Back from the university's walking-control group. They need a bipedal humanoid robot on which to test their own gait and balance software, indoors and on short, damp grass. They write the controllers, so they want torque and angle of every joint on an open data bus, and legs that yield when a foot lands early. They repair things themselves: a failed joint should be changed at their bench within an hour, with hand tools.

What they asked for:
- 1.2 m tall as it stands ready to walk, 38 kg with battery, 20 driven axes.
- No gripping. The hands balance and push, and carry 1 kg each at arm's length.
- No wider than 600 mm with hanging arms, for the gates of their test course.
- Knees that bend at least 110°, and feet that tilt at least 10° to each side.
- Walking at 0.6 m/s.
- Untethered, 48 V, 1.2 hours at a mean draw of 300 W.
- It starts and stops hanging in their gantry, from two M8 eye bolts (DIN 580). The slings must clear the head.
- It carries their two depth cameras (124 x 29 x 26 mm, two M4 threads 95 apart), which must see the ground ahead, and their computer (112 x 112 x 50 mm, 12 V, 30 W).
- Twigs and spray must stay off the battery.
- A stop on the body and one by radio. Releasing either must start nothing, and the computer must stay on.

Other groups will want the same robot: plan for 20 a year. Cost to us, built and tested, should stay under €35,000 each.

We are the usual small machine builder: sheet metal, printing, turning, milling and assembly in house, with regular suppliers for mouldings, castings, gear cutting, heat treatment, coating, extrusions and circuit boards.

## Design

## What the legs must carry

Twenty drives alone will weigh about 19 kg, so I size for 46 kg with both payloads: 450 N. The robot stands with its thighs 27° and its shanks 31° from the plumb line, on links of 280 mm.

- **Knee, on one leg:** the knee is 280 × sin 31° = 144 mm ahead of the ankle, so 450 × 0.144 = 65 N m. At 60% stance time the effective value is 65 × √0.6 = 50 N m.
- **Hip roll, on one leg:** 450 × 0.087 = 39 N m.
- **Ankle pitch, weight on the toe pad's front edge:** 450 × 0.116 = 52 N m.
- **Ankle roll, weight on the pad's side edge:** 450 × 0.029 = 13 N m.
- **Shoulder, arm level:** 1 kg at 489 mm gives 4.8 N m, and the arm itself about 5.

## Choices that shape the robot

| Question | Taken | Rejected | Why it loses |
|---|---|---|---|
| Drives | Own planetary modules | Bought strain-wave modules | At about €2,000 each, 20 cost €40,000, over the whole budget |
| Knee drive | On the thigh, 144 below the hip | On the knee axis | Adds 1.7 × (0.28² − 0.144²) = 0.10 kg m² to each swinging leg |
| Knee link | Two opposed rods | One rod | 7.9 kN, overhung, on knee bearings good for 5 kN each |
| Ankle | Two drives working together | One small drive per axis | 39 N m peak, where 52 are needed |
| Shoulder pitch drive | Inside the torso | Outside its skin | 63 mm more on each side: 655 mm wide |
| Covers | Printed | Moulded | 13 moulds at about €5,000 add €3,250 to each of a year's robots |

## Three drives for twenty axes

The legs must yield, so the ratios stay low. An outer-rotor motor surrounds its own planetary gear, which keeps each drive short.

| Drive | Size, mm | Ratio | Rated / peak, N m | Axes |
|---|---|---|---|---|
| Large, 6 | 112 x 62 | 9.8 | 50 / 150 | hip roll, hip pitch, knee |
| Medium, 4 | 95 x 52 | 8 | 18 / 50 | hip yaw, shoulder pitch |
| Small, 10 | 66 x 50 | 20.25 | 12 / 39 | shoulder roll, arm yaw, elbow, ankles |

The torque is motor torque × ratio × 0.96 for each stage: 16 × 9.82 × 0.96 = 150.8 N m, rounded down to 150. The small drive needs two stages. Each ankle drive must give 29 N m, and its 2.1 N m motor would give only about 20 through one stage of 10:1.

Large and medium outputs run in crossed-roller bearings, small ones in double-row ball bearings. Each drive has its own driver board. An encoder reads the rotor, and two Hall sensors at the output tell which turn the rotor is in at power-up. Torque is read from motor current.

## Hips that meet in one point

Yaw, roll and pitch axes cross at one point, which keeps the group's leg equations short. Yaw comes first, with its drive inside the torso, so it adds no height between torso and thigh. The pelvis plate slopes by 20°. That lifts the middle of each roll drive, 118 mm behind the hip, by 118 × sin 20° = 40 mm, out of the way of the thigh as it swings back.

## A knee without rod load on its bearings

Crank and shank lever are equal, with pins 45 mm from their axes. The levers lean 25° at the straight leg, so both ends of the 130° travel stay 25° from dead centre. There each rod works on 45 × sin 25° = 19 mm, and carries 150 / (2 × 0.019) = 3.9 kN. One rod pushes while the other pulls, so their forces cancel at the knee. In the rod's eye, (22 − 14) × 8 = 64 mm² carry this at 62 MPa, where 7075 yields at about 500. The stress peak at the hole's edge, and its fatigue over many steps, are still to be worked out.

This holds only if both rods have the same length between centres.

## Ankles and feet

Both drives sit in the shank, facing opposite ways. Cranks of 42 mm pull on the foot 38 mm behind the ankle. Moving together they pitch the foot, and moving oppositely they roll it. Over the pitch range the pair gives about 1.8 × 39 = 70 N m. The foot hangs on a steel cross, whose seats take the pivots' shoulders, so that the body's weight does not shear the threads.

## Arms, torso and cables

The arm yaw has a second bearing 52 mm below the drive's own, on a tube round the spindle that carries the torque. The two bearings share any bending as side loads, which takes most of the tilting off the small drive's bearing.

In the torso, two side plates join pelvis, shoulders and lifting sockets. One bent tray carries battery and electronics. The cameras look 35° down, from chest and belly. Two fans draw air through slots in the chest, with a baffle behind them.

The drives have no through bore, so cables run outside from drive to drive, in loops whose ends are held by clips or a gland. Each leg has its own CAN bus, and the arms share a third. The stops open a contactor in the drive supply only. The computer has a separate feed, and only the start button is to close the contactor again. A palm can miss a plain 16 mm button, so the body's stop has a red 30 mm mushroom head on its 16 mm body. The head ends 3 mm above the hatch, which comes off past it.

## Materials and processes at 20 a year

| Pieces | Material | Process |
|---|---|---|
| Leg frames, hip brackets, cranks, knee rods, feet, pelvis plate | 7075 | milled, anodised |
| Arm frames, shoulder forks | 6061 | milled, anodised |
| Side and top plates | 6061 plate | cut to outline, drilled |
| Tray, switch panel, baffle | 5052 sheet | laser cut, tray bent |
| Covers, head shells | PA12 | printed, painted |
| Ring gears | 42CrMo4 | turned, broached |
| Suns, planets | 16MnCr5 | hobbed, hardened, ground |
| Drive housings and covers | 6061 | turned, milled |
| Output carriers, rotor hubs | 7075 | turned, milled |
| Knee shafts and pins, ankle crosses | 42CrMo4 | turned or milled |

The legs get 7075 because the pressed knee pins load the mouths of their holes to about 230 MPa, too near the yield of 6061. Hip brackets and shoulder forks serve both sides, which saves set-ups. Motors, bearings, rod ends, battery, contactor, fans and ball hands are bought.

## Building and mending

Drives are closed and calibrated on the bench. Then come shanks with feet, thighs, hips and arms. The legs hang from the pelvis before the tray goes in; arms, torso cables, battery and covers follow. A drive is held by six screws at its housing and six at its output, and has one outside plug. A magnetic hatch in the back opens to switches, fuses and ports.

## Check against the brief

| Target | Verdict |
|---|---|
| 1.2 m | Met: 1,200 mm as it stands, 1,270 with straight legs |
| 38 kg | Missed: about 43.7 kg estimated with cables. The drives are 19 kg of that, so shedding 5.7 kg means new, lighter motors and gears with less torque; would the group take 43.7 kg instead? |
| 20 axes | Met: six in each leg, four in each arm |
| 600 mm wide | Met: 529 over the elbow pivots |
| 1 kg in each hand | Met on paper: about 10 N m at the shoulder roll, rated 12; the load must be strapped to the ball |
| Knee 110°, foot tilt 10° | Met: 130° and 15° |
| 0.6 m/s | To be tested; the knee drive reaches 860°/s |
| 1.2 h at 300 W | Met on paper: 360 Wh of 480 |
| Yielding legs, open torque data | To be tested; gear friction blurs the torque reading |
| Gantry | Met if the slings hang straight down, from two points or a spreader bar: M8 sockets 228 apart, their middles 31 mm outside the head; each eye bolt carries 22 kg, of the 140 that DIN 580 allows |
| Cameras, computer | Both fit; the view is to be tested, and a 12 V converter for 32 W, fans included, has yet to be chosen |
| Twigs and spray | To be tested |
| Damp grass | To be tested: the pads' grip, and water at the drives' output gaps |
| Stops | The computer can stay on, as its feed branches off before the contactor. That a released stop starts nothing isn't shown: the power board's circuit has to be drawn, then tested |
| Joint changed in an hour | To be tested |
| €35,000 | Open: parts and hours have to be priced before release; own drives, printed covers and shared brackets serve it |

Weak spots that remain:
- Long walks in this crouch use the knee's whole 50 N m rating. The winding may then run about 95 K warmer, to be tested; straighter knees help. Balancing on one leg takes 65 N m, over the rating, so the time that the winding stands this must be worked out.
- There are no brakes, so the robot collapses without power. Hence the gantry. Out on the course it could fall on someone, so when the supply goes, each leg drive's board is to short its motor's phases, to let the legs fold slowly. The three lower transistors of its bridge can do this; their gates draw no steady current, so a capacitor on the board can keep them on. This isn't in the model yet. How slowly they fold, and whether it still topples, has to be tested; until it is shown not to topple, it walks only in slack slings or with everyone farther off than it can fall. The jerk of such a fall on eye bolts and sockets needs a sum first.
- The roll drives meet at 12.5° toe-out of both legs, and with hip roll a thigh can reach the torso's apron at 58° forward. The controller must prevent both.

The weight waits for the group's answer.

design.py (build123d, millimetres) builds the pieces and their assembly, and ends with product, the parts list, where each made piece names the folder of its shop programs. Part 1 of 5:

FILE: design.py
"""Walking humanoid, 1.2 m, 20 driven axes. It faces -y, and its left is +x. Handed pieces are drawn as the left one."""

import math
from functools import cache

from build123d import *


# ---------------------------------------------------------------- skeleton and pose
HIP_X = 87  # half the hip spacing
PELVIS_TILT = 20  # the yaw axes lean forward, and the roll axes rise to the rear, by this
THIGH = 280
SHANK = 280
ANKLE_Z = 45
SHOULDER_X, SHOULDER_Z = 217, 932  # where the three shoulder axes meet
UPPER_ARM = 264
ELBOW_AHEAD = 10  # the elbow's axis lies ahead of the arm's
FOREARM = 225  # to the middle of the ball
THIGH_POSE, SHANK_POSE, ELBOW_POSE = 27, 31, 35  # from the plumb line
KNEE_POSE = THIGH_POSE + SHANK_POSE
HIP_Z = ANKLE_Z + THIGH * math.cos(math.radians(THIGH_POSE)) + SHANK * math.cos(math.radians(SHANK_POSE))

# ---------------------------------------------------------------- skin
TORSO_WALL = 2.5
WAIST_X, WEDGE_X, FLARE_X = 123, 161, 140  # half widths at waist, shoulders and hips
TORSO_Y, WEDGE_Y = 103, 47  # half depths of the torso and of the shoulder's face
TORSO_TOP, COLLAR_Z, APRON_Z = 1001, 989, 566
LEDGE_Y, LEDGE_Z = 116, 608
TUCK_Z, TUCK_SLANT, CABLE_NOTCH = 690, 22, (42, 674)  # the bevel along the back's lower edge; half the width and the top of its notch for the legs' cables
VENT_X, VENT_Z, VENT_L, VENT_W, VENT_PITCH, VENT_ROWS, VENT_SLANT = 48, 680, 74, 4.5, 12.5, 8, 20
CHEST_SCREW_X, CHEST_SCREW_Z = 95, (684, 842)
FAN_X, FAN_Z, FAN_S, FAN_T, FAN_HOLES, FAN_SEAT = 54, 933, 50, 10, 40, 8
BUTTON_Z, BUTTON_D, BUTTON_L = 890, 16, 30
STOP_HEAD = (30, 20, 11)  # the stop button's mushroom: diameter, how far it stands out, and height
HATCH_X, HATCH_Z, HATCH_R, HATCH_T, HATCH_SEAM = 95, (705, 872), 10, 2, 0.5  # the panel on the back
CAMERA_W, CAMERA_H, CAMERA_T, CAMERA_HOLES = 124, 29, 26, 95
CAMERAS = [(-119, 934, 35), (-117, 583, 35)]  # y and z of each face, and how far it looks down
BROW_Z = 978  # where the brow over the upper camera runs out
NECK_D, NECK_BORE, NECK_TOP = 68, 60, 1072
HEAD_WALL = 2.5
# y, width at the brow, width at the jaw, chin, crown, upper and lower corner
FACE_ROWS = [(-86, 141, 136, 1024, 1190, 44, 46), (-80, 153, 146, 1018, 1196, 47, 51), (-64, 162, 152, 1014, 1199, 50, 55), (-38, 166, 154, 1013, 1200, 50, 56)]
SKULL_ROWS = [FACE_ROWS[-1], (20, 160, 152, 1019, 1182, 30, 44), (78, 94, 96, 1062, 1141, 6, 8), (86, 80, 84, 1068, 1128, 5, 6)]
FACE_W, FACE_H, FACE_R, FACE_Z, FACE_T = 128, 152, 40, 1107, 2
EYE_X, EYE_Z, EYE_W, EYE_H = 30, 1131, 16, 28
EAR_Y, EAR_Z, EAR_D, EAR_X = -6, 1104, 40, 76
ARM_WALL = 2
UPPER_ARM_ROWS = [(-118, 71, -41, 41, 22), (-75, 75, -41, 41, 17), (-30, 80, -41, 41, 9), (0, 80, -41, 41, 9)]  # z, width, front, back, corner
ELBOW_ROWS = [(-222, 75, -34, 33, 7), (-175, 76, -37, 38, 13), (-122, 73, -38, 38, 22)]
ELBOW_FACETS, ELBOW_FACET_SLANT = (5, 13, 24), 32  # the width of the facet on each front corner, row by row
FOREARM_ROWS = [(-201, 40, -16, 18, 11), (-120, 61, -16, 28, 10), (-46, 87, -15, 35, 6)]
BALL_D = 60
LEG_WALL = 2.2
THIGH_IN, THIGH_OUT, THIGH_FRONT = -44, 38, -65  # faces of the thigh cover
SHANK_ROWS = [(-256, 49, -23, 30, 8), (-205, 52, -41, 30, 11), (-150, 63, -57, 30, 13), (-90, 71, -53, 30, 12), (-38, 74, -43, 30, 8)]

# ---------------------------------------------------------------- drives
# A drive's axis is z. Its mounting face lies at z = 0, the output stands above, the motor below.
BACKLASH = 0.06  # taken off each tooth, in modules
MESH_EFFICIENCY = 0.96  # of one planetary stage
SLOTS, POLES = 24, 28
PILOT_H = 2  # height of the housing's spigot, and depth of the output's recess in its link
FLANGE_T, FLANGE_SEAT = 5, 3.5  # the ring gear's flange, and the length of its shrink fit
SHIM_T, NIP = 0.2, 0.03  # the output bearing's shim is chosen so that the flange nips the outer ring by this
ENCODER_T, ENCODER_WALL = 2.5, 1.5  # the two-pole magnet ring on the bearing nut
HALL, HALL_SPREAD, HALL_SEAT = (4, 3.15, 1.52), 60, (5.2, 4.2)  # the two TO-92S sensors that read it, the angle between them, and their seats' diameter and depth
HALL_POCKET = (6, 1.8, 45)  # width, depth and sweep of the pocket for their leads
COIL_GAP, COIL_PAD_T, HUB_GAP = 2, 2.5, 1  # from the end windings to the flange, the pad that is squeezed into that gap, and to the rotor's hub
CHANNEL_ANGLE, LINER_T, LINER_SUNK, LINER_LAP = 270, 0.25, 0.3, 7  # where the leads pass the rotor, and the tape that shuts them in
SENSOR_LEAD = 0.6
THRUST_T = 0.38  # the spring steel plates on both sides of the planets
DOWEL_H = 1.8  # the planet pins stand out of the output as its dowels; a recess in the press's ram sets this
RING_DOWEL, RING_DOWEL_ANGLE = 2.5, 30
FIRST_FACE, FIRST_PIN_L = 4, 8  # the first stage of the small drive
SUN_BUSH = (4.04, 5.5, 10)
SHIELD_LIP = 0.6
MAGNET, HOLDER = (6, 2.5), (13, 2.5)  # diameter and height of the rotor's magnet and of its holder
MAGNET_SUNK = 1
BOARD_T, BOARD_FLAT = 1.6, 0.6
SCALLOP_D, EAR_ANGLES = 10, (10, 90, 170, 245, 295)  # the board's ears lie in scallops, and fit one way only
COVER_ANGLES = (45, 135, 225, 315)
FLUTE_DEPTH, FLUTE_LAND = 2, 9  # the housing's wall is fluted for lightness, to so near each ear and cover screw
FLANGE_BAYS = (90, 150, 210, 330)  # and so is the flange's rim, between its screws
FACE_BAY_FLOOR = 3  # under the bays in the mounting face, which the link covers
FOAM_T, FOAM_GAP, COVER_LAND = 1.5, 1, 0.7  # the seals, free and squeezed, and the land on which the cover stops
GAP_PAD_T, GAP_PAD_GAP = 1.5, 1.2
CLIP_POSTS = [(-15.5, 8), (15.5, 8)]  # in the large cover
PLANET_ANGLES = (90, 210, 330)
POST_ANGLES = (30, 150, 270)

# ---------------------------------------------------------------- fits and threads
PRESS = 0.08  # the ring gear's flange in its housing, which is warmed for it
SLIP = 0.04
TIGHT = 0.02  # a hole that takes a pin or a drawn cup is so much smaller
PIN_PRESS = 0.03  # interference of the knee pins and of the plain bushes
BEARING_PLAY = 0.01  # an output bearing slides into its H7 housing and on its h6 journal; flange and nut clamp its rings
SEATED = 0.006  # interference of a bearing's ring on its seat
BONDED = 0.02  # play in a seat that takes retaining compound
LEAD_IN = 0.4
PITCH = {2: 0.4, 2.5: 0.45, 3: 0.5, 4: 0.7, 5: 0.8, 6: 1, 8: 1.25, 12: 1.5}  # ISO metric coarse, and the glands' fine thread
CORE = {2: 1.6, 2.5: 2.05, 3: 2.5, 4: 3.3, 5: 4.2, 6: 5, 8: 6.8, 12: 10.5}
CLEAR = {2: 2.2, 2.5: 2.9, 3: 3.4, 4: 4.5, 5: 5.5, 6: 6.6, 8: 9}
HEAD = {2: 3.8, 2.5: 4.5, 3: 5.5, 4: 7, 5: 8.5, 6: 10, 8: 13}  # ISO 4762
KEY = {2: 1.5, 2.5: 2, 3: 2.5, 4: 3, 5: 4, 6: 5, 8: 6}
INSERT_L = 5  # M3 heat-set inserts in printed pieces


class Connector:
    """A keyed socket and its plug. pins: x and hole of each pole that goes through the board."""

    def __init__(self, width, depth, nose, grip, pins=(), name=None, amps=None):
        self.width, self.depth, self.nose, self.grip, self.pins, self.name, self.amps = width, depth, nose, grip, pins, name, amps
        self.wall, self.corner = (1, 2.5) if depth > 6 else (0.6, 1)


# The bus's poles are plus, ground, CAN high and CAN low.
WIDE_BUS = Connector(22, 9, 5, 9, [(-6.8, 2.8), (6.8, 2.8), (-1.1, 0.9), (1.1, 0.9)], "Wide", 60)
NARROW_BUS = Connector(16, 7, 4, 5.5, [(-5.2, 1.6), (5.2, 1.6), (-1.1, 0.9), (1.1, 0.9)], "Narrow", 30)
WIDE_PHASES = Connector(22, 8, 3.5, 2.4, [(x, 2.8) for x in (-7, 0, 7)], amps=60)
NARROW_PHASES = Connector(13, 5, 2, 1.6, [(x, 1.6) for x in (-4, 0, 4)], amps=20)
SENSORS = Connector(11, 4.5, 1.2, 1.6)
SOCKET_FLOOR, SOCKET_FLANGE = 0.5, 2


class DriveSize:
    """The sizes of one family of drives, and the levels that follow from them."""

    stages, sun, planet, shift = 1, 12, 36, 0.35  # the profile shift is plus on the sun, minus on planets and ring
    sunk, cage, relief, planet_holes, hollow, gap_pad, clip_posts = 0, 5, 1.3, 0, 0, None, ()
    lead, strands = 1.4, 1  # a phase's PTFE leads, 0.75 mm2

    def __init__(self, **sizes):
        vars(self).update(sizes)
        self.ring = self.sun + 2 * self.planet
        self.step = 1 + self.ring / self.sun  # the ratio of one stage
        self.rated, self.peak = (math.floor(torque * (self.step * MESH_EFFICIENCY) ** self.stages) for torque in self.motor)
        self.out_z = self.plate + 1 + PILOT_H  # the output's face
        self.wall_z = -self.sunk - self.bearing[2]
        self.spigot_z = max(PILOT_H, 1.4 - self.sunk)
        self.dowel_l = FLANGE_T - 1 - self.wall_z
        self.thread = self.bearing[0] - 1
        self.nut_z = self.wall_z - self.nut[1]
        self.carrier_z = self.nut_z - 0.5
        self.plate_z = self.carrier_z - self.face - 1
        self.cage_z = self.plate_z - self.cage
        self.first_z = self.cage_z - 0.3 - FIRST_PIN_L  # the first stage's planets stand on this level
        self.shield_z = self.first_z - 0.2
        self.sun_z, self.teeth_z, self.rear_z, self.post_z = [
            (self.carrier_z - 0.3, self.plate_z + 0.3, self.cage_z, self.cage_z),
            (self.first_z + FIRST_FACE, self.shield_z, self.shield_z - SHIELD_LIP - self.rear[2], self.cage_z + self.post),
        ][self.stages - 1]  # where the sun's and the ring's teeth end, the rear bearing stands, and the carrier screws bear
        self.stack_z = self.wall_z - FLANGE_T - COIL_GAP - self.coil
        self.hub_z = self.stack_z - self.stack - self.coil - HUB_GAP
        self.rotor_z = self.hub_z - self.hub
        self.holder_z = self.rotor_z + HOLDER[1]
        self.board_z = self.rotor_z - 3.3 - BOARD_T  # also the housing's end
        self.floor_z = self.floor - self.length
        self.planet_circle = self.module * (self.sun + self.planet)
        self.sun_d, self.planet_d = self.module * (self.sun + 2 + 2 * self.shift), self.module * (self.planet + 2 - 2 * self.shift)
        self.ring_bore = round(self.module * (self.ring + 3), 1)
        self.flange_d = self.bore - 0.6
        self.can_d = self.bore - 1
        self.board_d = self.bore - 1
        self.room_d = self.bore - 4  # inside the cover
        self.cover_circle = (self.d + self.bore) / 2
        self.socket_y = self.bore / 2 - 13
        self.recess_d = self.nut[0] + 2 * ENCODER_WALL + 1
        self.lanes = [x + (k - (self.strands - 1) / 2) * (self.lead + 0.2) for x, _ in self.phases.pins for k in range(self.strands)]  # x of each phase lead
        self.lane_r = self.bore / 2 + LINER_SUNK + self.lead / 2 + 0.2
        self.notch = self.lanes[-1] + self.lead / 2 + 2.3, self.stator[0] / 2 + 1.5  # half the width of the flange's notch for the leads, and where it begins


# bearing, nose, rear, needle: bore, outside, width. nut: outside, height, pitch. stator: bore, outside. face_bay: radius, sweep, width. gap_pad: x, y, length, width. motor: rated and peak torque in N m.
LARGE = DriveSize(name="Large", d=112, bore=104, length=62, module=0.7, face=14, plate=8, pilot=81, mount=5, mount_l=16, mount_circle=94, out=6, out_circle=46, out_d=64, hollow=24, sun=11, planet=43,
                  bearing=(60, 76, 8), nut=(67, 3.5, 0.75), nose=(6, 13, 5), rear=(15, 21, 4), needle=(8, 12, 10), pin_l=45, post=4, post_l=30, post_circle=50, post_d=12, face_bay=(47, 30, 10),
                  stator=(74, 94), stack=22, coil=3.5, iron=2, hub=3, planet_holes=4.5, floor=1.5, cover_l=12, gap_pad=(3, -19, 52, 12), clip_posts=CLIP_POSTS,
                  bus=WIDE_BUS, phases=WIDE_PHASES, phase_y=-40.5, sensor_at=(-33, -24), motor=(5.4, 16), speed=860, lead=2, strands=2)  # two leads of 1.5 mm2 a phase
MEDIUM = DriveSize(name="Medium", d=95, bore=87, length=52, module=0.6, face=9, plate=7, pilot=69, mount=4, mount_l=20, mount_circle=79, out=5, out_circle=38, out_d=54, hollow=16, sunk=2,
                   bearing=(45, 70, 10), nut=(51, 3.5, 0.75), nose=(6, 13, 5), rear=(12, 18, 4), needle=(6, 10, 9), pin_l=45, post=3, post_l=20, post_circle=35, post_d=9, face_bay=(41.5, 35, 6),
                   stator=(56, 78), stack=12, coil=3, iron=1.7, hub=2.5, floor=1.5, cover_l=10, gap_pad=(2, -20.5, 40, 8),
                   bus=WIDE_BUS, phases=NARROW_PHASES, phase_y=-36, sensor_at=(-26, -20), motor=(2.4, 6.6), speed=690)
SMALL = DriveSize(name="Small", d=66, bore=58.2, length=50, module=0.4, face=8, plate=5, pilot=45, mount=3, mount_l=12, mount_circle=53, out=4, out_circle=21, out_d=34, hollow=12, stages=2, sun=24, planet=30, shift=0,
                  bearing=(30, 42, 10), sunk=-4, nut=(35, 3, 0.5), relief=1.1, nose=(4, 8, 3), rear=(15, 21, 4), needle=(4, 8, 8), pin_l=32, cage=4, post=2.5, post_l=16, post_circle=22, post_d=7, face_bay=(27, 28, 6),
                  stator=(38, 51.4), stack=18, coil=2.5, iron=1.2, hub=2, floor=1.5, cover_l=8,
                  bus=NARROW_BUS, phases=NARROW_PHASES, phase_y=-23, sensor_at=(-19, -9), motor=(0.65, 2.1), speed=570)

# ---------------------------------------------------------------- hips, measured from the hip's centre along its tilted axes
YAW_FACE = 97  # mounting faces of the three drives
ROLL_FACE = 87
PITCH_FACE = 18
BRACKET_T, BRACKET_R, BRACKET_WEB = 12, 38, 3
HIP_RING_D, HIP_NOTCH = 132, 32  # the bright ring round each roll drive, and its notch for the leg's cable
PELVIS_UNDER, PELVIS_TOP, PELVIS_REAR, PELVIS_WEB = YAW_FACE - MEDIUM.plate, 102, 127, 3
FOOT_SCREWS = (58, 77, 96)  # where the side plates stand on the pelvis plate
LEG_CABLE_SLOT = (26, 108)  # the round end of a slot that opens to the rear, so that the finished harness is laid in
LEG_CABLE, LIMB_CABLE, LAST_CABLE = 8, 5, 4  # down to the knee drive; to the shank and to the upper arm; between their drives
CLIP_W, CLIP_WALL, CLIP_FOOT = 9, 1, 2.5
COUPLER_D, COUPLER_L, COUPLER_NOSE = 10, (22, 16), (7, 8)  # each arm's in-line socket and plug; the plug passes the hole of the arm's gland
SHANK_FUSE_L = 40

# ---------------------------------------------------------------- ranges from the upright pose, and the stops beyond them
HIP_YAW, HIP_PITCH, KNEE, ANKLE_PITCH, ANKLE_ROLL, SHOULDER_PITCH, ARM_YAW = (-30, 40), (-65, 45), (0, 130), (-45, 20), (-15, 15), (-170, 60), (-90, 90)
HIP_OVERRUN, KNEE_OVERRUN, FOLD_OVERRUN, ANKLE_OVERRUN, ARM_OVERRUN = 1.5, 3, 1, 2.5, 5
STOP_PAD, KNEE_PAD, STOP_T = (17, 8), (30, 12), 3
HIP_STOP_AT, KNEE_STOP_AT, ANKLE_STOP_AT = 35, 22, 46  # how far each pad's middle lies from its axis
ANKLE_LANDS = (-24, 21)  # the shank's front and back where the foot's horns meet it
STOP_PIN, SHOULDER_STOP_R, SHOULDER_PIN_L = 5, 31, 16
HIP_PIN, HIP_PIN_AT, HIP_SLOT = (8, 18), (57, 30), (10, 5.5)  # the hip yaw's stop pin, its radius and angle from the rear, and its slot's width and depth
LUG_R, LUG_H, LUG_ANGLE = 23, 6, 60  # the lug on the arm's spindle that ends the arm yaw

# ---------------------------------------------------------------- legs, measured from each link's upper axis; x points outward
THIGH_X = (-14, 26)  # faces of the thigh frame
THIGH_STEPS, HIP_BOSS_X = (23, 12), THIGH_X[1] + STOP_PAD[1] + 2  # its steps under the upper ankle's rod end and crank, and the top of its two stop bosses
THIGH_R, KNEE_R = 60, 27
CRADLE_Z = -28  # where the wall round the pitch drive ends
THIGH_ROUND, SHANK_ROUND = 0.8, 0.5  # on the two frames' bare corners
KNEE_DRIVE_Z = -144
KNEE_CRANK, KNEE_LEVER = 45, 25  # the cranks of the two opposite rods, and their angle to the straight leg
KNEE_PIN, KNEE_PIN_HEAD, KNEE_EYE, KNEE_ROD_T = 12, (13.6, 2), 12, 8
KNEE_BEARING = (30, 47, 9)  # 6906
KNEE_BUSH = (KNEE_PIN, 14, 9)
KNEE_PIN_TOP, KNEE_WASHER = KNEE_BUSH[2] + 0.4, (5.3, 15, 1.2)
KNEE_FLOOR, KNEE_SHIM_SUNK = -30, 0.5  # the floor of the shank's fork, and the shim's pocket in its inner cheek
KNEE_STEP = (-42, -12)  # the fork's lower floor, and where it begins
KNEE_X = (-27, -15, 27, 34)  # faces of the shank's two cheeks
KNEE_SHOULDER, KNEE_SHAFT_BORE = 34, 26
KNEE_SHAFT_END = (KNEE_X[1] - 3, KNEE_X[1] + 9)  # the faces of its tapped end
SPINE = 13  # half the shank frame's width
SHANK_R = SMALL.d / 2 + 3.5
ANKLE_DRIVES = [(-8, -80), (-17, -151)]  # y and z of the upper and the lower drive
ANKLE_CRANK, ANKLE_CRANK_T = 42, 9
HEEL_PIN = (38, 10)  # y and z of the rods' lower ends, from the ankle
ROD_X, ROD_D, ROD_L = 29, 8, (200, 127)  # lengths between the ball joints
ROD_END_W, ROD_END_L, JAM_NUT = 12, 30, 3
STUD_L, RELIEF_D, RELIEF_W = 15, 4.6, 2
CROSS_X, CROSS_Y, CROSS_T = 14, 21, 16
ANKLE_PIVOT_L, ANKLE_PIVOT_SUNK = 12, 2  # the shoulder of each ISO 7379 pivot, and how deep it sits in its 8 H7 seat in the cross
FORK_X, FORK_SLOT = 22, 36
BUSH = (8, 10, 7.5)
THRUST = 1.1  # a bush's flange, and its end play
TOE, HEEL, FOOT_W, PAD_T, PAD_S, SOLE_T = -120, 70, 70, 5, 58, 5
PAD_Y = (TOE + 33, HEEL - 32)
KEEL_POCKET_W, KEEL_POCKETS = 13, [(-45, -30, 18), (-14, 1, 10)]  # in the sole, between the pads: y of both round ends, and depth
THIGH_COVER_SCREWS = [(-52, -48, 1), (-34, -228, 1), (-52, -48, -1)]  # y, z, and the side
SHANK_COVER_SCREWS = [(-26, -44, 1), (-20, -204, 1), (-20, -204, -1)]
SHANK_CABLE_SLOT, SHANK_SLOT_R = (-41, -112), 3.5  # its round end; it opens to the front
SHANK_HOLE = (15.5, -119, 10)  # y, z and diameter of the tooling hole between the two drives

# ---------------------------------------------------------------- arms, measured from the shoulder's centre
PITCH_SEAT_X = 150  # mounting face of the shoulder pitch drive, from the robot's middle
ARM_CHEEK, ELBOW_CHEEK, CHEEK_T = 33.5, 30, SMALL.plate  # inner faces of the two frames
ARM_YAW_FACE = -112
EAR_T, REAR_EAR = 6, 43.5
LOW_HEAD = 2.5  # of the pivots at shoulder and elbow
ARM_CABLE_Z, GLAND, GLAND_L = -52, 12, 22  # the M12 x 1.5 gland that grips the shoulder's loop
QUILL_FLANGE, QUILL_SUNK, QUILL_D, QUILL_BORE = (60, 11.5), 1, 43, 35  # the tube that carries the arm yaw's second bearing
QUILL_BEARING = (40, 52, 7)  # 6808
QUILL_NOTCH, QUILL_FLAT, QUILL_CLIP_Z = (45, 6.6), 0.7, -135.5  # angle and width of the elbow cable's notch, and the flat for its clip
SPINDLE_D, SPINDLE_BORE, SPINDLE_DOWEL_L = 30, 13, 10
ELBOW_TOP, ELBOW_PLATE = -160, 13
COIL_R, COIL_Z, COIL_PITCH = 27, -142, 6.5  # the elbow's cable, round the quill
ARM_SHELL_SCREWS = (-68, -100)
ELBOW_SHELL_SCREWS = (-183, -209)
STEM = (9, -8, 12)  # the forearm's stem: half width, front, back

# ---------------------------------------------------------------- torso frame and electrics
FRAME_X, FRAME_Y, FRAME_T = 110, 62, 7.94  # inner face and half depth of the side plates; 5/16 inch plate
DECK_Z, DECK_SCREW_Y = 976, 53  # the top plate's underside
MOUNT_CIRCLE, MOUNT_FLATS, NECK_CIRCLE, NECK_HOLE = 112, 106, 46, 30
TRAY_T, TRAY_R, TRAY_Y, TRAY_Z, TRAY_TOP, TRAY_LIP = 1.9, 2, 20, 700, 962, 56
TRAY_SIDES = (TRAY_Z + 12, 870)  # the side flanges run between these levels
TRAY_HALF, TRAY_FRONT = 94, 4 - FRAME_Y  # half the width of wall and floor, and the floor's edge
CLINCH_HOLE, STANDOFF_HOLE = 5.4, 4.2  # for self-clinching M4 nuts and M3 standoffs
TRAY_SCREWS = [(42, 730), (42, 850)]
TRAY_WINDOWS = [(-14, 78, 868, 900), (42, 82, 926, 952)]  # in the wall, above the battery
BATTERY = (204, 78, 150)
BATTERY_SCREWS = (728, 828)
BATTERY_PLUG, BATTERY_PLUG_Y, BATTERY_SOCKET_H = (22, 10, 14), -20, 10
CONTACT_X, CONTACT_D = 5.5, 4.5
SUPPLY = Connector(22, 10, 7, 10, [(-CONTACT_X, 4.6), (CONTACT_X, 4.6)], amps=90)  # plus and minus, at the power board
CHARGE, CHARGE_AT = Connector(12, 7, 5, 6), (-52, -42)  # the pack's charge port
USB_NOSE, USB_GRIP = (8.3, 2.5, 6.6), (20, 6.5, 9)  # angled USB Type-C plug
HATCH_LEDGE, HATCH_RIBS, HATCH_MAGNET = 6, 100, (6, 3)
PANEL_X, PANEL_Z, PANEL_H, PANEL_POST = (-90, 22), 731, 48, (7, 55)  # the switch panel under the hatch, and its hexagon posts
PANEL_POSTS = [(x, PANEL_Z + z) for x in (-66, 16) for z in (-19, 19)]
MAIN_SWITCH, KNOB, MAIN_SWITCH_X, CHARGE_SOCKET_X, START_X = (50, 40, 28), (24, 15), -15, -54, -77
CHARGE_SOCKET_L = 14
LIFT_X, LIFT_D, LIFT_TOP, LIFT_FOOT, LIFT_SCREW_Y = FRAME_X + FRAME_T / 2, 22, TORSO_TOP + 1.5, 7, 30  # sockets for M8 eye bolts, DIN 580
BAFFLE_T, BAFFLE_Y, BAFFLE_EDGE = 1.21, 8 - TORSO_Y, 8  # the sheet behind the vents, and its front face
COVER_SIDE_SCREW = (45, 770)
COVER_TOP_SCREW = (88, 30)  # a driver passes the head
COMPUTER, COMPUTER_AT = (112, 112, 50), (31, 914)  # sizes, and x and z on the tray's back
CONTACTOR, CONTACTOR_AT = (64, 38, 42), (59, PANEL_Z)
TERMINAL, TERMINAL_X, BOOT = (10, 8), 14, (16, 12, 16)  # the contactor's studs; diameter, height and tail of their boots
FUSE_BOX = (11, 28)
RESISTOR, RESISTOR_AT, THERMAL_SWITCH = (60, 28, 16), (-57, 925), (20, 8, 4)  # on the tray's front
POWER_BOARD, POWER_AT = (150, 90), (0, 803)
MOTION_BOARD, MOTION_AT = (72, 56), (-57, 918)
EYE_BOARD = (100, 44)
TRAY_CABLE_HOLES, GROMMET_D, GROMMET_BORE = [(x, 865) for x in (-36, -56, -76)], 14, 11
LIMB_PORTS = {"leg": (48, -36), "arm": (58, 8)}  # on the power board, each to both sides
POWER_PORTS = {"supply": (0, -36), "feed": (-22, -38), "computer": (22, -38), "coil": (-64, -16), "brake": (58, -14), "thermal switch": (62, 21), "start": (47, 21),
               "link": (-22, 8), "stop": (22, 8), "eyes": (0, 38), "left fan": (-50, 38), "right fan": (50, 38)}
MOTION_PORTS = {"link": (0, 22), "computer": (31, 2), "inertial sensor": (15, -22), "receiver": (-10, -22)}
EYE_PORT = (0, -14)
LINK_POLES = ("+5V", "GND", "CANH_L", "CANL_L", "CANH_R", "CANL_R", "CANH_ARMS", "CANL_ARMS", "ENABLE", "STOP_SENSE", "PRECHARGE", "HOLD", "BRAKE_SENSE")  # from the power board to the motion board
LIMB_SOCKET_H = 8
FUSE_OFFSET, FUSE_PEG = 10, 2.4  # each limb's fuse holder lies beside its socket
STANDOFF_H, BOARD_EDGE, BOARD_HOLE = 8, 4.5, 3.2
IMU, RECEIVER = (40, 40, 16), (34, 46, 12)


# ================================================================ sketch helpers
def polar(radius, angle):
    return radius * math.cos(math.radians(angle)), radius * math.sin(math.radians(angle))


def ring_of(diameter, count, start=0):
    """The points of a bolt circle."""
    return [polar(diameter / 2, start + 360 * k / count) for k in range(count)]


def swung(angle, *points):
    """Points (u, v, ...) turned about the sketch's origin."""
    return [(*tuple(Vector(u, v).rotate(Axis.Z, angle))[:2], *more) for u, v, *more in points]


def rounded(*corners):
    """A polygon through (u, v) or (u, v, radius)."""
    with BuildSketch(mode=Mode.PRIVATE) as sketch:
        with BuildLine():
            Polyline(*[c[:2] for c in corners], close=True)
        make_face()
        for u, v, radius in (c for c in corners if len(c) > 2 and c[2]):
            fillet(sketch.vertices().sort_by_distance((u, v, 0))[0], radius)
    face = sketch.face()
    return face if face.normal_at().Z > 0 else -face


def both_sides(*corners):
    """A polygon that is symmetric about the sketch's upright, from its right half."""
    return rounded(*corners, *[(-c[0], *c[1:]) for c in reversed(corners)])


def window(left, right, low, high, corner):
    return rounded(*((u, v, corner) for u, v in ((left, low), (right, low), (right, high), (left, high))))


def belt(*wheels):
    """The outline that a belt takes anticlockwise round circles (u, v, radius); a negative radius is a hollow."""
    runs = []
    for (u0, v0, r0), (u1, v1, r1) in zip(wheels, wheels[1:] + wheels[:1]):
        way = math.atan2(v1 - v0, u1 - u0) - math.asin((r1 - r0) / math.hypot(u1 - u0, v1 - v0))
        out = Vector(math.sin(way), -math.cos(way))
        runs.append((Vector(u0, v0) + out * r0, Vector(u1, v1) + out * r1))
    with BuildSketch(mode=Mode.PRIVATE) as sketch:
        with BuildLine():
            for (a, b), (c, _) in zip(runs, runs[1:] + runs[:1]):
                Line(a, b)
                if (c - b).length > 1e-6:
                    TangentArc(b, c, tangent=b - a)
        make_face()
    return sketch.face()


def lobed(radius, centres, lobe, blend):
    """A disc with round lobes on its rim."""
    with BuildSketch(mode=Mode.PRIVATE) as sketch:
        Circle(radius)
        with Locations(*centres):
            Circle(lobe)
        on = lambda corner, centre, r: abs(math.dist((corner.X, corner.Y), centre) - r) < 0.001
        fillet([corner for corner in sketch.vertices() if on(corner, (0, 0), radius) and any(on(corner, centre, lobe) for centre in centres)], blend)
    return sketch.face()


def arc_slot(radius, middle, sweep, width):
    """A slot with round ends along an arc about the sketch's origin."""
    with BuildSketch(mode=Mode.PRIVATE) as slot:
        SlotArc(Edge.make_circle(radius, start_angle=0, end_angle=sweep).rotate(Axis.Z, middle - sweep / 2), width)
    return slot.face()


def pin_slot(radius, middle, travel, overrun, pin, width):
    """The slot whose ends stop a pin just beyond its travel."""
    return arc_slot(radius, middle, travel[1] - travel[0] + 2 * overrun - math.degrees((width - pin) / radius), width)


def inset(face, wall):
    return Face(face.outer_wire().offset_2d(-wall, Kind.INTERSECTION)) if wall else face


def limb(rows, wall=0, ruled=False):
    """A solid lofted along z through rows (z, width, front, back, corner); with wall, the room inside it."""
    with BuildPart(mode=Mode.PRIVATE) as body:
        for z, width, front, back, corner in rows:
            with BuildSketch(Plane.XY.offset(z)):
                with Locations((0, (front + back) / 2)):
                    RectangleRounded(width - 2 * wall, back - front - 2 * wall, corner - wall)
        loft(ruled=ruled)
    return body.part


def along_x(x):
    """Sketch plane across x: u is y, v is z."""
    return Plane.YZ.offset(x)


def along_y(y):
    """Sketch plane across y: u is x, v is z; it faces forward."""
    return Plane.XZ.offset(-y)


def along_z(z):
    return Plane.XY.offset(z)


def turned(*corners):
    """The half section of a round piece through (diameter, z) or (diameter, z, chamfer), standing in the xz plane."""
    with BuildSketch(Plane.XZ, mode=Mode.PRIVATE) as sketch:
        with BuildLine():
            Polyline(*[(c[0] / 2, c[1]) for c in corners], close=True)
        make_face()
        for d, z, size in (c for c in corners if len(c) > 2):
            chamfer(sketch.vertices().sort_by_distance((d / 2, z, 0))[0], size)
    return sketch.sketch.face()


def flank(module, teeth, shift, radius, thinner):
    """Half the angle that an involute tooth takes at a radius."""
    pressure, pitch = math.radians(20), module * teeth / 2
    at = math.acos(min(pitch * math.cos(pressure) / radius, 1))
    return math.degrees(module * (math.pi / 2 + 2 * shift * math.tan(pressure) - thinner) / 2 / pitch + math.tan(pressure) - pressure - math.tan(at) + at)


def gear(module, teeth, shift, thinner=BACKLASH, tip=1, root=1.25, start=0):
    """The outline of a spur gear, with a tooth at the angle start; tip and root in modules from the shifted pitch circle."""
    low, high = module * (teeth / 2 + shift - root), module * (teeth / 2 + shift + tip)
    rise = [(r, flank(module, teeth, shift, r, thinner)) for r in (low, 0.55 * low + 0.45 * high, high)]
    with BuildSketch(mode=Mode.PRIVATE) as sketch:
        with BuildLine():
            for angle in (start + 360 * k / teeth for k in range(teeth)):
                up, down = [polar(r, angle - half) for r, half in rise], [polar(r, angle + half) for r, half in rise[::-1]]
                ThreePointArc(*up)
                Line(up[-1], down[0])
                ThreePointArc(*down)
                Line(down[-1], polar(low, angle + 360 / teeth - rise[0][1]))
        make_face()
    return sketch.face()


# ================================================================ features, cut in the open BuildPart; a place's z points out of the work
DOWN = (Align.CENTER, Align.CENTER, Align.MAX)
UP = (Align.CENTER, Align.CENTER, Align.MIN)
OVER = Rot(0, 180, 0)


def facing(origin, way, up=None):
    """A place at origin whose z points along way, and whose y points along up."""
    up = Vector(up or ((0, 1, 0) if abs(way[2]) > 0.9 else (0, 0, 1)))
    return Plane(origin, x_dir=up.cross(Vector(way)), z_dir=way).location


def spots(points, z=0, under=False):
    """Places on the level z, looking up or down."""
    return [Pos(x, y, z) * (OVER if under else Rot()) for x, y in points]


def drill(places, diameter, depth):
    with Locations(*places):
        Cylinder(diameter / 2, depth, align=DOWN, mode=Mode.SUBTRACT)


def tap(places, size, depth, through=0):
    """Tapped holes: blind ones are drilled three pitches deeper, others through the thickness given."""
    drill(places, size, depth)
    if through != depth:
        drill(places, CORE[size], through or round(depth + 3 * PITCH[size], 1))


def counterbore(places, size, thickness):
    """Holes in which cap screws lie flush."""
    drill(places, CLEAR[size], thickness)
    drill(places, HEAD[size] + 0.5, size)


def seat(places, diameter, depth):
    """Bores with a lead-in."""
    drill(places, diameter, depth)
    with Locations(*places):
        Cone(diameter / 2, diameter / 2 + LEAD_IN, LEAD_IN, align=DOWN, mode=Mode.SUBTRACT)


def slab(outline, plane, start, end, mode=Mode.ADD):
    """Extrudes an outline between two levels of along_x, along_y or along_z."""
    extrude(plane(start) * outline, amount=abs(end - start), dir=(plane(end).origin - plane(start).origin).normalized(), mode=mode)


def disc(u, v, radius):
    return Face(Wire.make_circle(radius, Plane((u, v, 0))))


def boss(places, diameter, height, mode=Mode.ADD):
    """Round posts that reach from each place into the work."""
    with Locations(*places):
        Cylinder(diameter / 2, height, align=DOWN, mode=mode)


def corners_at(builder, axis, level):
    """The edges that run along x and have their middles at a level."""
    return builder.edges().filter_by(Axis.X).filter_by_position(axis, level - 0.01, level + 0.01)


def cover_screw_post(place, reach):
    """A post from a cover's wall to the frame's face at place, bored so that an M3 screw clamps its floor."""
    boss([place * Pos(0, 0, reach)], 10, reach)
    drill([place * Pos(0, 0, 2.5)], CLEAR[3], 2.5)
    drill([place * Pos(0, 0, reach + 8)], 6.5, reach + 5.5)


def clip_eye(d):
    """x and z at which a cable clip holds its cable, from its screw."""
    return d / 2 + CLIP_WALL + 4.5, d / 2 + CLIP_WALL


def mirrored(place):
    """The place on the robot's right that answers to one on its left."""
    p, x, z = place.position, place.x_axis.direction, place.z_axis.direction
    return Plane((-p.X, p.Y, p.Z), x_dir=(x.X, -x.Y, -x.Z), z_dir=(-z.X, z.Y, z.Z)).location


def both(*places):
    return [*places, *map(mirrored, places)]


def corners(width, height):
    return [(u * width / 2, v * height / 2) for u in (-1, 1) for v in (-1, 1)]


OUT, IN, AHEAD, BEHIND, ABOVE, BELOW = (1, 0, 0), (-1, 0, 0), (0, -1, 0), (0, 1, 0), (0, 0, 1), (0, 0, -1)


# ================================================================ standard parts
@cache
def make_cap_screw(size, length):
    """ISO 4762."""
    with BuildPart() as screw:
        revolve(turned((0, -length), (size, -length, 0.6 * PITCH[size]), (size, 0), (HEAD[size], 0), (HEAD[size], size, size / 10), (0, size)), Axis.Z)
        with BuildSketch(along_z(size)):
            RegularPolygon(KEY[size] / 2, 6, major_radius=False)
        extrude(amount=-0.55 * size, mode=Mode.SUBTRACT)
    return screw.part


@cache
def make_button_screw(size, length):
    """ISO 7380."""
    head, height, key = 1.9 * size, 0.55 * size, {3: 2, 4: 2.5, 5: 3, 6: 4}[size]
    with BuildPart() as screw:
        revolve(turned((0, -length), (size, -length, 0.6 * PITCH[size]), (size, 0), (head, 0), (head, 0.15 * height), (0.8 * head, 0.65 * height), (0.45 * head, height), (0, height)), Axis.Z)
        with BuildSketch(along_z(height)):
            RegularPolygon(key / 2, 6, major_radius=False)
        extrude(amount=-0.6 * height, mode=Mode.SUBTRACT)
    return screw.part


@cache
def make_sleeve(bore, outside, width, edge=0.2):
    """A plain ring that stands on z = 0."""
    with BuildPart() as sleeve:
        revolve(turned((bore, 0), (outside, 0, edge), (outside, width, edge), (bore, width)), Axis.Z)
    return sleeve.part


@cache
def make_pin(diameter, length):
    """ISO 8734 dowel, or a disc magnet."""
    with BuildPart() as pin:
        Cylinder(diameter / 2, length, align=UP)
        chamfer(pin.edges().filter_by(GeomType.CIRCLE), min(diameter, length) / 12)
    return pin.part


@cache
def make_inner_ring(bore, outside, width):
    """Of a sealed ball or crossed-roller bearing; the rolling elements are drawn as one ridge on it"""
    race, ridge = bore + 0.36 * (outside - bore), bore + 0.7 * (outside - bore)
    with BuildPart() as ring:
        revolve(turned((bore, 0, 0.15), (race, 0), (race, 0.3 * width), (ridge, 0.5 * width), (race, 0.7 * width), (race, width), (bore, width, 0.15)), Axis.Z)
    return ring.part


@cache
def make_outer_ring(bore, outside, width):
    race, track, lip = (bore + share * (outside - bore) + 0.1 for share in (0.36, 0.7, 0.62))
    with BuildPart() as ring:
        revolve(turned((lip, 0), (outside, 0, 0.15), (outside, width, 0.15), (lip, width), (lip, width - 0.2), (race, width - 0.2), (race, 0.7 * width),
                       (track, 0.5 * width), (race, 0.3 * width), (race, 0.2), (lip, 0.2)), Axis.Z)
    return ring.part


def make_needle_bearing(bore, outside, width):
    """Drawn cup with its needles, as one ring"""
    return make_sleeve(bore + 0.02, outside, width, 0.3)


# ================================================================ the drive, in three sizes
def mount_points(s):
    return ring_of(s.mount_circle, 6)


def out_points(s):
    return ring_of(s.out_circle, 6)


def planet_points(s):
    return [polar(s.planet_circle / 2, angle) for angle in PLANET_ANGLES]


def post_points(s):
    return [polar(s.post_circle / 2, angle) for angle in POST_ANGLES]


def cover_points(s):
    return [polar(s.cover_circle / 2, angle) for angle in COVER_ANGLES]


def ring_dowel_point(s):
    return polar(s.bore / 2 - 2.4, RING_DOWEL_ANGLE)


def ear_points(s):
    return [polar(s.bore / 2 - 3.5, angle) for angle in EAR_ANGLES]


def channel_sweep(s, more=0):
    return 2 * math.degrees((s.lanes[-1] + more) / s.lane_r)


def channel_outline(s, depth, more=0):
    """A hollow so deep in the housing's wall, as wide as the leads lie and more."""
    return arc_slot(s.bore / 2 + depth - SCALLOP_D / 2, CHANNEL_ANGLE, channel_sweep(s, more), SCALLOP_D)


def lead_channel(s):
    """Outline and floor of the channel in which the leads pass the rotor, and of the rebate for its liner."""
    return [(channel_outline(s, LINER_SUNK + s.lead + 0.4), s.wall_z), (channel_outline(s, LINER_SUNK, LINER_LAP), s.stack_z + 1)]


def wall_flutes(s):
    marks, land = sorted((*EAR_ANGLES, *COVER_ANGLES)), math.degrees(2 * FLUTE_LAND / s.bore)
    return [(arc_slot(s.bore / 2 + FLUTE_DEPTH - SCALLOP_D / 2, (a + b) / 2, b - a - 2 * land, SCALLOP_D), s.wall_z - FLANGE_T - 1)
            for a, b in zip(marks, [*marks[1:], marks[0] + 360]) if b - a > 2 * land + 5 and not a < CHANNEL_ANGLE < b]


def flange_bays(s):
    sweep = 60 - math.degrees(2 * (s.mount + SCALLOP_D + 3) / s.mount_circle)
    return [arc_slot((s.stator[1] + SCALLOP_D) / 2, angle, sweep, SCALLOP_D) for angle in FLANGE_BAYS]


def face_bays(s):
    radius, sweep, width = s.face_bay
    return [(arc_slot(radius, angle, sweep, width), s.wall_z + FACE_BAY_FLOOR) for angle in (*FLANGE_BAYS, CHANNEL_ANGLE)]


def hub_windows(s):
    """Their middles and diameter."""
    return ring_of(0.62 * s.can_d, 6), round(s.can_d / 4)


def hall_seats(s):
    return [Rot(0, 0, CHANNEL_ANGLE + side * HALL_SPREAD / 2) * Pos((s.recess_d + HALL[2]) / 2, 0, s.wall_z) for side in (-1, 1)]


def hall_places(s):
    """Each sensor stands on edge in its seat. Its face is flush with the recess and looks at the magnet ring, whose field is radial."""
    return [place * Pos(HALL[2] / 2, 0, HALL[0] / 2 - HALL_SEAT[1]) * Rot(0, -90, 0) for place in hall_seats(s)]


def hall_pocket(s):
    return arc_slot(s.recess_d / 2 + 1.6, CHANNEL_ANGLE, HALL_POCKET[2], HALL_POCKET[0])


def lead_notch(s):
    half, start = s.notch
    return both_sides((half, -s.bore / 2 - 4), (half, -start, 2.5))


def on_board(s, x, y, rise=0, turn=0):
    """A place on the cover's side of the board."""
    return Pos(x, y, s.board_z - rise) * Rot(0, 0, turn) * OVER


def phase_place(s, plugged=False):
    return on_board(s, 0, s.phase_y, plugged * (s.phases.nose + SOCKET_FLOOR))


def sensor_place(s, plugged=False):
    return on_board(s, *s.sensor_at, plugged * (SENSORS.nose + SOCKET_FLOOR), 90)


def housing_section(s):
    outside, gap, floor = s.bearing[1] + BEARING_PLAY, s.out_d + 0.6, SHIM_T - NIP - s.sunk  # the gap round the output is its labyrinth
    return turned((gap, 0.5 - s.sunk), (gap, s.spigot_z), (s.pilot - SLIP, s.spigot_z, LEAD_IN), (s.pilot - SLIP, 0), (s.d, 0, 0.8), (s.d, s.board_z, 0.1), (s.bore, s.board_z, 0.2),
                  (s.bore, s.wall_z - FLANGE_SEAT - 0.5), (s.flange_d, s.wall_z - FLANGE_SEAT), (s.flange_d, s.wall_z), (outside, s.wall_z, LEAD_IN), (outside, floor),
                  (s.bearing[1] - 3, floor), (s.bearing[1] - 3, 0.5 - s.sunk))


def make_housing(s):
    with BuildPart() as housing:
        revolve(housing_section(s), Axis.Z)
        drill(spots(mount_points(s)), CLEAR[s.mount], -s.wall_z)
        drill(spots([ring_dowel_point(s)]), RING_DOWEL - TIGHT, -s.wall_z)
        tap(spots(cover_points(s), s.board_z, under=True), 2, 6.5)
        for outline, floor in lead_channel(s) + wall_flutes(s):
            slab(outline, along_z, s.board_z, floor, Mode.SUBTRACT)
        for outline, floor in face_bays(s):
            slab(outline, along_z, 0, floor, Mode.SUBTRACT)
        drill(spots(ear_points(s), s.board_z, under=True), SCALLOP_D, BOARD_T)
    return housing.part


def make_lead_liner(s):
    """It is stuck over the channel, and keeps the leads off the rotor."""
    outside, sweep = s.bore + 2 * LINER_SUNK, channel_sweep(s, LINER_LAP)
    section = turned((outside - 2 * LINER_T, s.rotor_z), (outside, s.rotor_z), (outside, s.stack_z + 1), (outside - 2 * LINER_T, s.stack_z + 1))
    with BuildPart() as liner:
        revolve(section.rotate(Axis.Z, CHANNEL_ANGLE - sweep / 2), Axis.Z, sweep)
    return liner.part


def make_winding_pad(s):
    """It insulates the end winding from the flange and its screws, and leads the copper's heat into them."""
    with BuildPart() as pad:
        with BuildSketch():
            Circle(s.stator[1] / 2)
            Circle(s.stator[0] / 2 + 1.2, mode=Mode.SUBTRACT)
            Rectangle(2 * s.notch[0], s.bore, align=(Align.CENTER, Align.MAX), mode=Mode.SUBTRACT)
        extrude(amount=COIL_PAD_T)
    return pad.part


def make_bearing_shim(s):
    return make_sleeve(s.bearing[1] - 3, s.bearing[1] - 0.2, SHIM_T, 0.02)


def gap_pad_outline(s):
    x, y, length, width = s.gap_pad
    return Pos(x, y) * both_sides((length / 2, -width / 2, 2), (length / 2, width / 2, 2))


def cover_room(s):
    with BuildSketch(mode=Mode.PRIVATE) as room:
        Circle(s.room_d / 2)
        add(channel_outline(s, 1.9, 1))
        fillet(room.vertices().filter_by(lambda corner: corner.Y < -1 and abs(math.hypot(corner.X, corner.Y) - s.room_d / 2) < 0.001), 4)
    return room.face()


def make_cover(s):
    """It stops on a narrow land round the gasket. Its window steadies the socket, and a boss takes the bridge's heat."""
    with BuildPart() as cover:
        slab(disc(0, 0, s.d / 2), along_z, -s.length, s.board_z)
        drill([Pos(0, 0, s.board_z)], s.d - 2 * COVER_LAND, FOAM_GAP)
        slab(cover_room(s), along_z, s.board_z, s.floor_z, Mode.SUBTRACT)
        if s.gap_pad:
            slab(gap_pad_outline(s), along_z, s.floor_z, s.board_z - GAP_PAD_GAP)
        for post in spots(s.clip_posts, -s.length, under=True):
            boss([post], 7, 7.6)
            tap([post], 3, 4.5)
        with BuildSketch(along_z(-s.length)):  # notches in which the screws' heads lie flush
            with PolarLocations(s.cover_circle / 2 + 3, 4, COVER_ANGLES[0]):
                SlotCenterToCenter(6, 5.8)
        extrude(amount=2, mode=Mode.SUBTRACT)
        drill(spots(cover_points(s), s.board_z), CLEAR[2], s.length + s.board_z)
        slab(Pos(0, s.socket_y) * socket_outline(s.bus, 0.3), along_z, -s.length, s.floor_z, Mode.SUBTRACT)
    return cover.part


def make_gasket(s):
    """It seals the cover's joint, presses the board on its ears, and keeps the cover off the board's copper."""
    with BuildPart() as gasket:
        with BuildSketch():
            Circle(s.d / 2 - COVER_LAND - 0.1)
            add(cover_room(s), mode=Mode.SUBTRACT)
            with PolarLocations(s.cover_circle / 2 + 1, 4, COVER_ANGLES[0]):
                SlotCenterToCenter(2, CLEAR[2], mode=Mode.SUBTRACT)
        extrude(amount=FOAM_T)
    return gasket.part


def make_socket_seal(bus):
    """It lies between the socket's flange and the cover."""
    with BuildPart() as seal:
        slab(socket_outline(bus, SOCKET_FLANGE), along_z, 0, FOAM_T)
        slab(socket_outline(bus), along_z, 0, FOAM_T, Mode.SUBTRACT)
    return seal.part


def make_gap_pad(s):
    with BuildPart() as pad:
        slab(gap_pad_outline(s), along_z, s.board_z, s.board_z - GAP_PAD_T)
    return pad.part


def ring_gear_section(s):
    land, ledge, top, end = s.bearing[1] - 2.4, s.wall_z - ENCODER_T - 0.9, s.carrier_z - 0.5, s.stack_z - s.stack
    tips, seat_d, throat = s.module * (s.ring - 2.4), s.stator[0] - SLIP, max(s.nut[0] + 1, s.ring_bore)
    return turned((land, s.wall_z), (s.flange_d + PRESS, s.wall_z, LEAD_IN), (s.flange_d + PRESS, s.wall_z - FLANGE_T), (s.stator[0] + 2, s.wall_z - FLANGE_T),
                  (s.stator[0] + 2, s.stack_z), (seat_d, s.stack_z), (seat_d, end, 0.3), (s.ring_bore, end, 0.3), (s.ring_bore, s.teeth_z), (tips, s.teeth_z), (tips, top),
                  (throat, top), (throat, ledge), (s.recess_d, ledge), (s.recess_d, s.wall_z - 0.4), (land, s.wall_z - 0.4))


def ring_teeth(s):
    """The broach's outline."""
    return gear(s.module, s.ring, -s.shift, -BACKLASH, tip=1.25, root=0.7, start=(1 - s.planet % 2) * 180 / s.ring)


def make_ring_gear(s):
    """It carries the stator. The dowel enters its flange before the press begins, and the mounting screws draw the flange down on the shimmed output bearing."""
    with BuildPart() as ring:
        revolve(ring_gear_section(s), Axis.Z)
        extrude(ring_teeth(s), amount=s.length, both=True, mode=Mode.SUBTRACT)
        tap(spots(mount_points(s), s.wall_z), s.mount, FLANGE_T, FLANGE_T)
        drill(spots([ring_dowel_point(s)], s.wall_z), RING_DOWEL + 0.1, FLANGE_T)
        for outline in (lead_notch(s), *flange_bays(s)):
            slab(outline, along_z, s.wall_z, s.wall_z - FLANGE_T, Mode.SUBTRACT)
        slab(hall_pocket(s), along_z, s.wall_z, s.wall_z - HALL_POCKET[1], Mode.SUBTRACT)
        drill(hall_seats(s), *HALL_SEAT)
    return ring.part

def carrier_section(s):
    journal, nose, shoulder, root = s.bearing[0] - BEARING_PLAY, s.nose, s.wall_z + 0.5, s.thread - 1.6 * s.nut[2]
    pocket = s.carrier_z + nose[2] + 2
    middle = [(0, pocket + 3), (s.hollow, pocket + 3), (s.hollow, s.out_z)] if s.hollow else [(0, s.out_z)]
    return turned(*middle, (s.out_d - SLIP, s.out_z, LEAD_IN), (s.out_d - SLIP, 0.8 - s.sunk), (s.out_d - 1, 0.3 - s.sunk), (s.out_d - 1, -s.sunk), (journal, -s.sunk), (journal, shoulder, 0.25),
                  (root, shoulder), (root, shoulder - s.relief), (s.thread, shoulder - s.relief), (s.thread, s.carrier_z, LEAD_IN),
                  (nose[1] + BONDED, s.carrier_z, 0.3), (nose[1] + BONDED, s.carrier_z + nose[2]), (nose[1] - 2, s.carrier_z + nose[2]), (nose[1] - 2, pocket), (0, pocket))


def make_carrier(s):
    """The output: it holds the planet pins and the sun's nose bearing, and ends in a fine thread for the bearing nut."""
    with BuildPart() as carrier:
        revolve(carrier_section(s), Axis.Z)
        tap(spots(out_points(s), s.out_z), s.out, 2.25 * s.out)
        drill(spots(planet_points(s), s.out_z), s.needle[0] - TIGHT, s.out_z - s.carrier_z)
        tap(spots(post_points(s), s.carrier_z, under=True), s.post, s.post_z + s.post_l - s.carrier_z + 1.5)
    return carrier.part


def bearing_nut_section(s):
    outside, height, _ = s.nut
    return turned((s.thread, 0), (outside, 0), (outside, height, LEAD_IN), (s.thread, height))


def make_bearing_nut(s):
    """It clamps the output bearing's inner ring against the carrier's shoulder. A pin spanner tightens it, with thread lock."""
    outside, height, pitch = s.nut
    with BuildPart() as nut:
        revolve(bearing_nut_section(s), Axis.Z)
        drill(spots(ring_of((s.thread + outside) / 2, 6), under=True), 1 + pitch, 2)
    return nut.part


def make_carrier_plate(s):
    """Three posts stand between the planets; the disc holds the pins' far ends. Behind a single stage it also holds the rotor's rear bearing, and keeps the grease in."""
    with BuildPart() as plate:
        boss([Pos(0, 0, s.plate_z)], s.ring_bore - 0.4 if s.stages == 1 else s.post_circle + s.post_d + 2, s.cage)
        boss(spots(post_points(s), s.carrier_z), s.post_d, s.face + 1)
        drill(spots(post_points(s), s.carrier_z), CLEAR[s.post], s.carrier_z - s.cage_z)
        drill(spots(planet_points(s), s.plate_z), s.needle[0] + 0.03, s.cage)
        if s.stages == 1:
            seat([Pos(0, 0, s.cage_z) * OVER], s.rear[1] + BONDED, s.rear[2])  # open to the rear, since the bearing comes in on the rotor's hub
            drill([Pos(0, 0, s.plate_z)], s.rear[1] - 1.5, s.cage)
        else:
            counterbore(spots(post_points(s), s.cage_z, under=True), s.post, s.cage)
            drill([Pos(0, 0, s.plate_z)], math.ceil(s.sun_d + 1), s.cage)
    return plate.part


def make_thrust_plate(s):
    """One lobe on each planet pin keeps the planets off the aluminium."""
    hole = s.rear[1] - 2.5 if s.stages == 1 else s.sun_d + 0.8
    hollow = max(s.post_d / 2 + 0.3, (s.post_circle - hole) / 2 - 2.5)
    with BuildPart() as plate:
        slab(belt(*(wheel for post, pin in zip(post_points(s), planet_points(s)) for wheel in ((*post, -hollow), (*pin, 0.6 * s.needle[1] + 0.4)))), along_z, 0, THRUST_T)
        drill([Pos(0, 0, THRUST_T)], hole, THRUST_T)
        drill(spots(planet_points(s), THRUST_T), s.needle[0] + 0.2, THRUST_T)
    return plate.part


def sun_section(s):
    top = s.carrier_z + s.nose[2]
    return turned((0, top), (s.nose[0] + SEATED, top, 0.25), (s.nose[0] + SEATED, s.sun_z), (s.sun_d, s.sun_z), (s.sun_d, s.holder_z), (0, s.holder_z))


def make_sun(s):
    """Its teeth run on into the rotor hub as a spline."""
    with BuildPart() as sun:
        slab(gear(s.module, s.sun, s.shift), along_z, s.sun_z, s.holder_z)
        with Locations((0, 0, s.sun_z)):
            Cylinder((s.nose[0] + SEATED) / 2, s.carrier_z + s.nose[2] - s.sun_z, align=UP)
        chamfer(sun.edges().group_by(Axis.Z)[-1], 0.25)
    return sun.part


def wheel_section(bore, tips, face):
    return turned((bore, 0, 0.3), (tips, 0), (tips, face), (bore, face, 0.3))


def wheel(s, teeth, shift, bore, face):
    """A spur gear that stands on z = 0."""
    with BuildPart() as spur:
        extrude(gear(s.module, teeth, shift), amount=face, dir=(0, 0, 1))
        drill([Pos(0, 0, face)], bore, face)
        chamfer(spur.edges().filter_by(GeomType.CIRCLE).filter_by(lambda edge: edge.is_closed), 0.3)
    return spur.part


def planet_sizes(s):
    """Teeth, shift, bore and face."""
    return s.planet, -s.shift, s.needle[1] - TIGHT, s.face


def first_planet_sizes(s):
    return s.planet, -s.shift, s.needle[0] + 0.03, FIRST_FACE


def second_sun_sizes(s):
    return s.sun, s.shift, SUN_BUSH[1] - TIGHT, s.carrier_z - s.sun_z - 0.5


def make_planet(s):
    with BuildPart() as planet:
        add(wheel(s, *planet_sizes(s)))
        if s.planet_holes:
            drill(spots(ring_of(s.needle[1] + s.planet_holes + 3, 9), s.face), s.planet_holes, s.face)
    return planet.part


def make_first_planet(s):
    """It runs in grease on its hardened pin, between the first carrier and the end shield."""
    return wheel(s, *first_planet_sizes(s))


def make_second_sun(s):
    """It turns on the first sun's nose; its teeth run on through the first carrier as a spline."""
    return wheel(s, *second_sun_sizes(s))


def hub_spline(s):
    return gear(s.module, s.sun, s.shift, thinner=-0.02, tip=1.08, root=1.17)


def spline_pilot(s):
    return round(s.module * (s.sun - 2.7 + 2 * s.shift), 1)


def first_carrier_section(s):
    outside, low, high = s.planet_circle + s.needle[0] + 4, s.sun_z + 0.2, s.first_z + FIRST_PIN_L
    return turned((spline_pilot(s), low), (outside, low, 0.3), (outside, high, 0.3), (spline_pilot(s), high))


def make_first_carrier(s):
    with BuildPart() as carrier:
        revolve(first_carrier_section(s), Axis.Z)
        extrude(hub_spline(s), amount=s.length, both=True, mode=Mode.SUBTRACT)
        drill(spots(planet_points(s), s.cage_z), s.needle[0] - TIGHT, FIRST_PIN_L)
        drill(spots(ring_of(s.planet_circle - 2, 3, POST_ANGLES[0]), s.cage_z), 6.2, FIRST_PIN_L)
    return carrier.part


def end_shield_section(s):
    outside, seat_d, back = s.ring_bore - BONDED, s.rear[1] + BONDED, s.stack_z - s.stack
    return turned((seat_d - 1.5, s.shield_z), (outside, s.shield_z, 0.3), (outside, back), (seat_d + 3, back), (seat_d + 3, s.rear_z, 0.3), (seat_d, s.rear_z, 0.3),
                  (seat_d, s.shield_z - SHIELD_LIP), (seat_d - 1.5, s.shield_z - SHIELD_LIP))


def make_end_shield(s):
    """It shuts the gear room behind the first stage, and holds the rotor's rear bearing."""
    with BuildPart() as shield:
        revolve(end_shield_section(s), Axis.Z)
    return shield.part


def hub_section(s):
    rim, top, neck, cone = s.can_d - 2 * s.iron - SLIP, s.rear_z + s.rear[2], s.rear[0] + 1.4, min(3, s.rear_z - s.hub_z - 0.4)
    return turned((spline_pilot(s), top), (s.rear[0] + SEATED, top, 0.25), (s.rear[0] + SEATED, s.rear_z), (neck, s.rear_z), (neck, s.hub_z + cone),
                  (neck + 2 * cone, s.hub_z), (rim, s.hub_z, 0.3), (rim, s.rotor_z), (spline_pilot(s), s.rotor_z))


def make_rotor_hub(s):
    middles, diameter = hub_windows(s)
    with BuildPart() as hub:
        revolve(hub_section(s), Axis.Z)
        extrude(hub_spline(s), amount=s.length, both=True, mode=Mode.SUBTRACT)
        drill([Pos(0, 0, s.holder_z)], *HOLDER)
        drill(spots(middles, s.hub_z), diameter, s.hub)
    return hub.part


def magnet_holder_section():
    outside, pocket = HOLDER[0] - SLIP, MAGNET[0] + 0.1
    return turned((0, MAGNET_SUNK), (pocket, MAGNET_SUNK), (pocket, 0), (outside, 0, 0.2), (outside, HOLDER[1]), (0, HOLDER[1]))


def make_magnet_holder():
    """It centres the encoder's magnet, and keeps it off the steel sun."""
    with BuildPart() as holder:
        revolve(magnet_holder_section(), Axis.Z)
    return holder.part


@cache
def make_stator(s):
    """The lamination stack of the frameless outer-rotor motor. Its slots are drawn closed, and its coils as bars and end rings"""
    bore, outside = s.stator
    depth = (outside - bore) / 2
    with BuildPart() as stack:
        with BuildSketch(along_z(s.stack_z)):
            Circle(outside / 2)
            Circle(bore / 2, mode=Mode.SUBTRACT)
            with PolarLocations(outside / 2 - 0.42 * depth, SLOTS):
                Rectangle(0.66 * depth, 0.065 * outside, mode=Mode.SUBTRACT)
        extrude(amount=-s.stack)
    return stack.part


def make_winding(s):
    bore, outside = s.stator
    depth = (outside - bore) / 2
    with BuildPart() as winding:
        for base in (s.stack_z, s.stack_z - s.stack - s.coil):
            revolve(turned((bore + 4, base), (outside - 0.8, base), (outside - 0.8, base + s.coil), (bore + 4, base + s.coil)), Axis.Z)
        with BuildSketch(along_z(s.stack_z)):
            with PolarLocations(outside / 2 - 0.42 * depth, SLOTS):
                Rectangle(0.66 * depth - 0.3, 0.065 * outside - 0.3)
        extrude(amount=-s.stack)
    return winding.part


def make_rotor(s):
    """The motor's steel can with its magnets."""
    iron, magnets, end = s.can_d - 2 * s.iron, s.stator[1] + 0.6, s.stack_z - s.stack
    with BuildPart() as rotor:
        with BuildSketch(along_z(s.stack_z)):
            Circle(iron / 2 + 0.1)
            Circle(magnets / 2, mode=Mode.SUBTRACT)
            with PolarLocations(magnets / 2, POLES):
                Rectangle(iron - magnets - 0.4, 0.02 * magnets, mode=Mode.SUBTRACT)
        extrude(amount=-s.stack)
        revolve(turned((iron, s.stack_z), (s.can_d, s.stack_z), (s.can_d, s.rotor_z), (iron, s.rotor_z), (iron, s.hub_z), (iron - 1, s.hub_z), (iron - 1, end - 1), (iron, end - 1)), Axis.Z)
    return rotor.part


def socket_holes(connector, points):
    for shift, diameter in connector.pins:
        drill(spots([(x + shift, y) for x, y in points], BOARD_T), diameter, BOARD_T)


def driver_board_outline(s):
    """The leads pass its flat."""
    with BuildSketch(mode=Mode.PRIVATE) as outline:
        add(lobed(s.board_d / 2, ear_points(s), SCALLOP_D / 2 - 0.15, 1))
        with Locations((0, BOARD_FLAT - s.board_d / 2)):
            Rectangle(s.board_d / 4, 2 * BOARD_FLAT, align=(Align.CENTER, Align.MAX), mode=Mode.SUBTRACT)
    return outline.face()
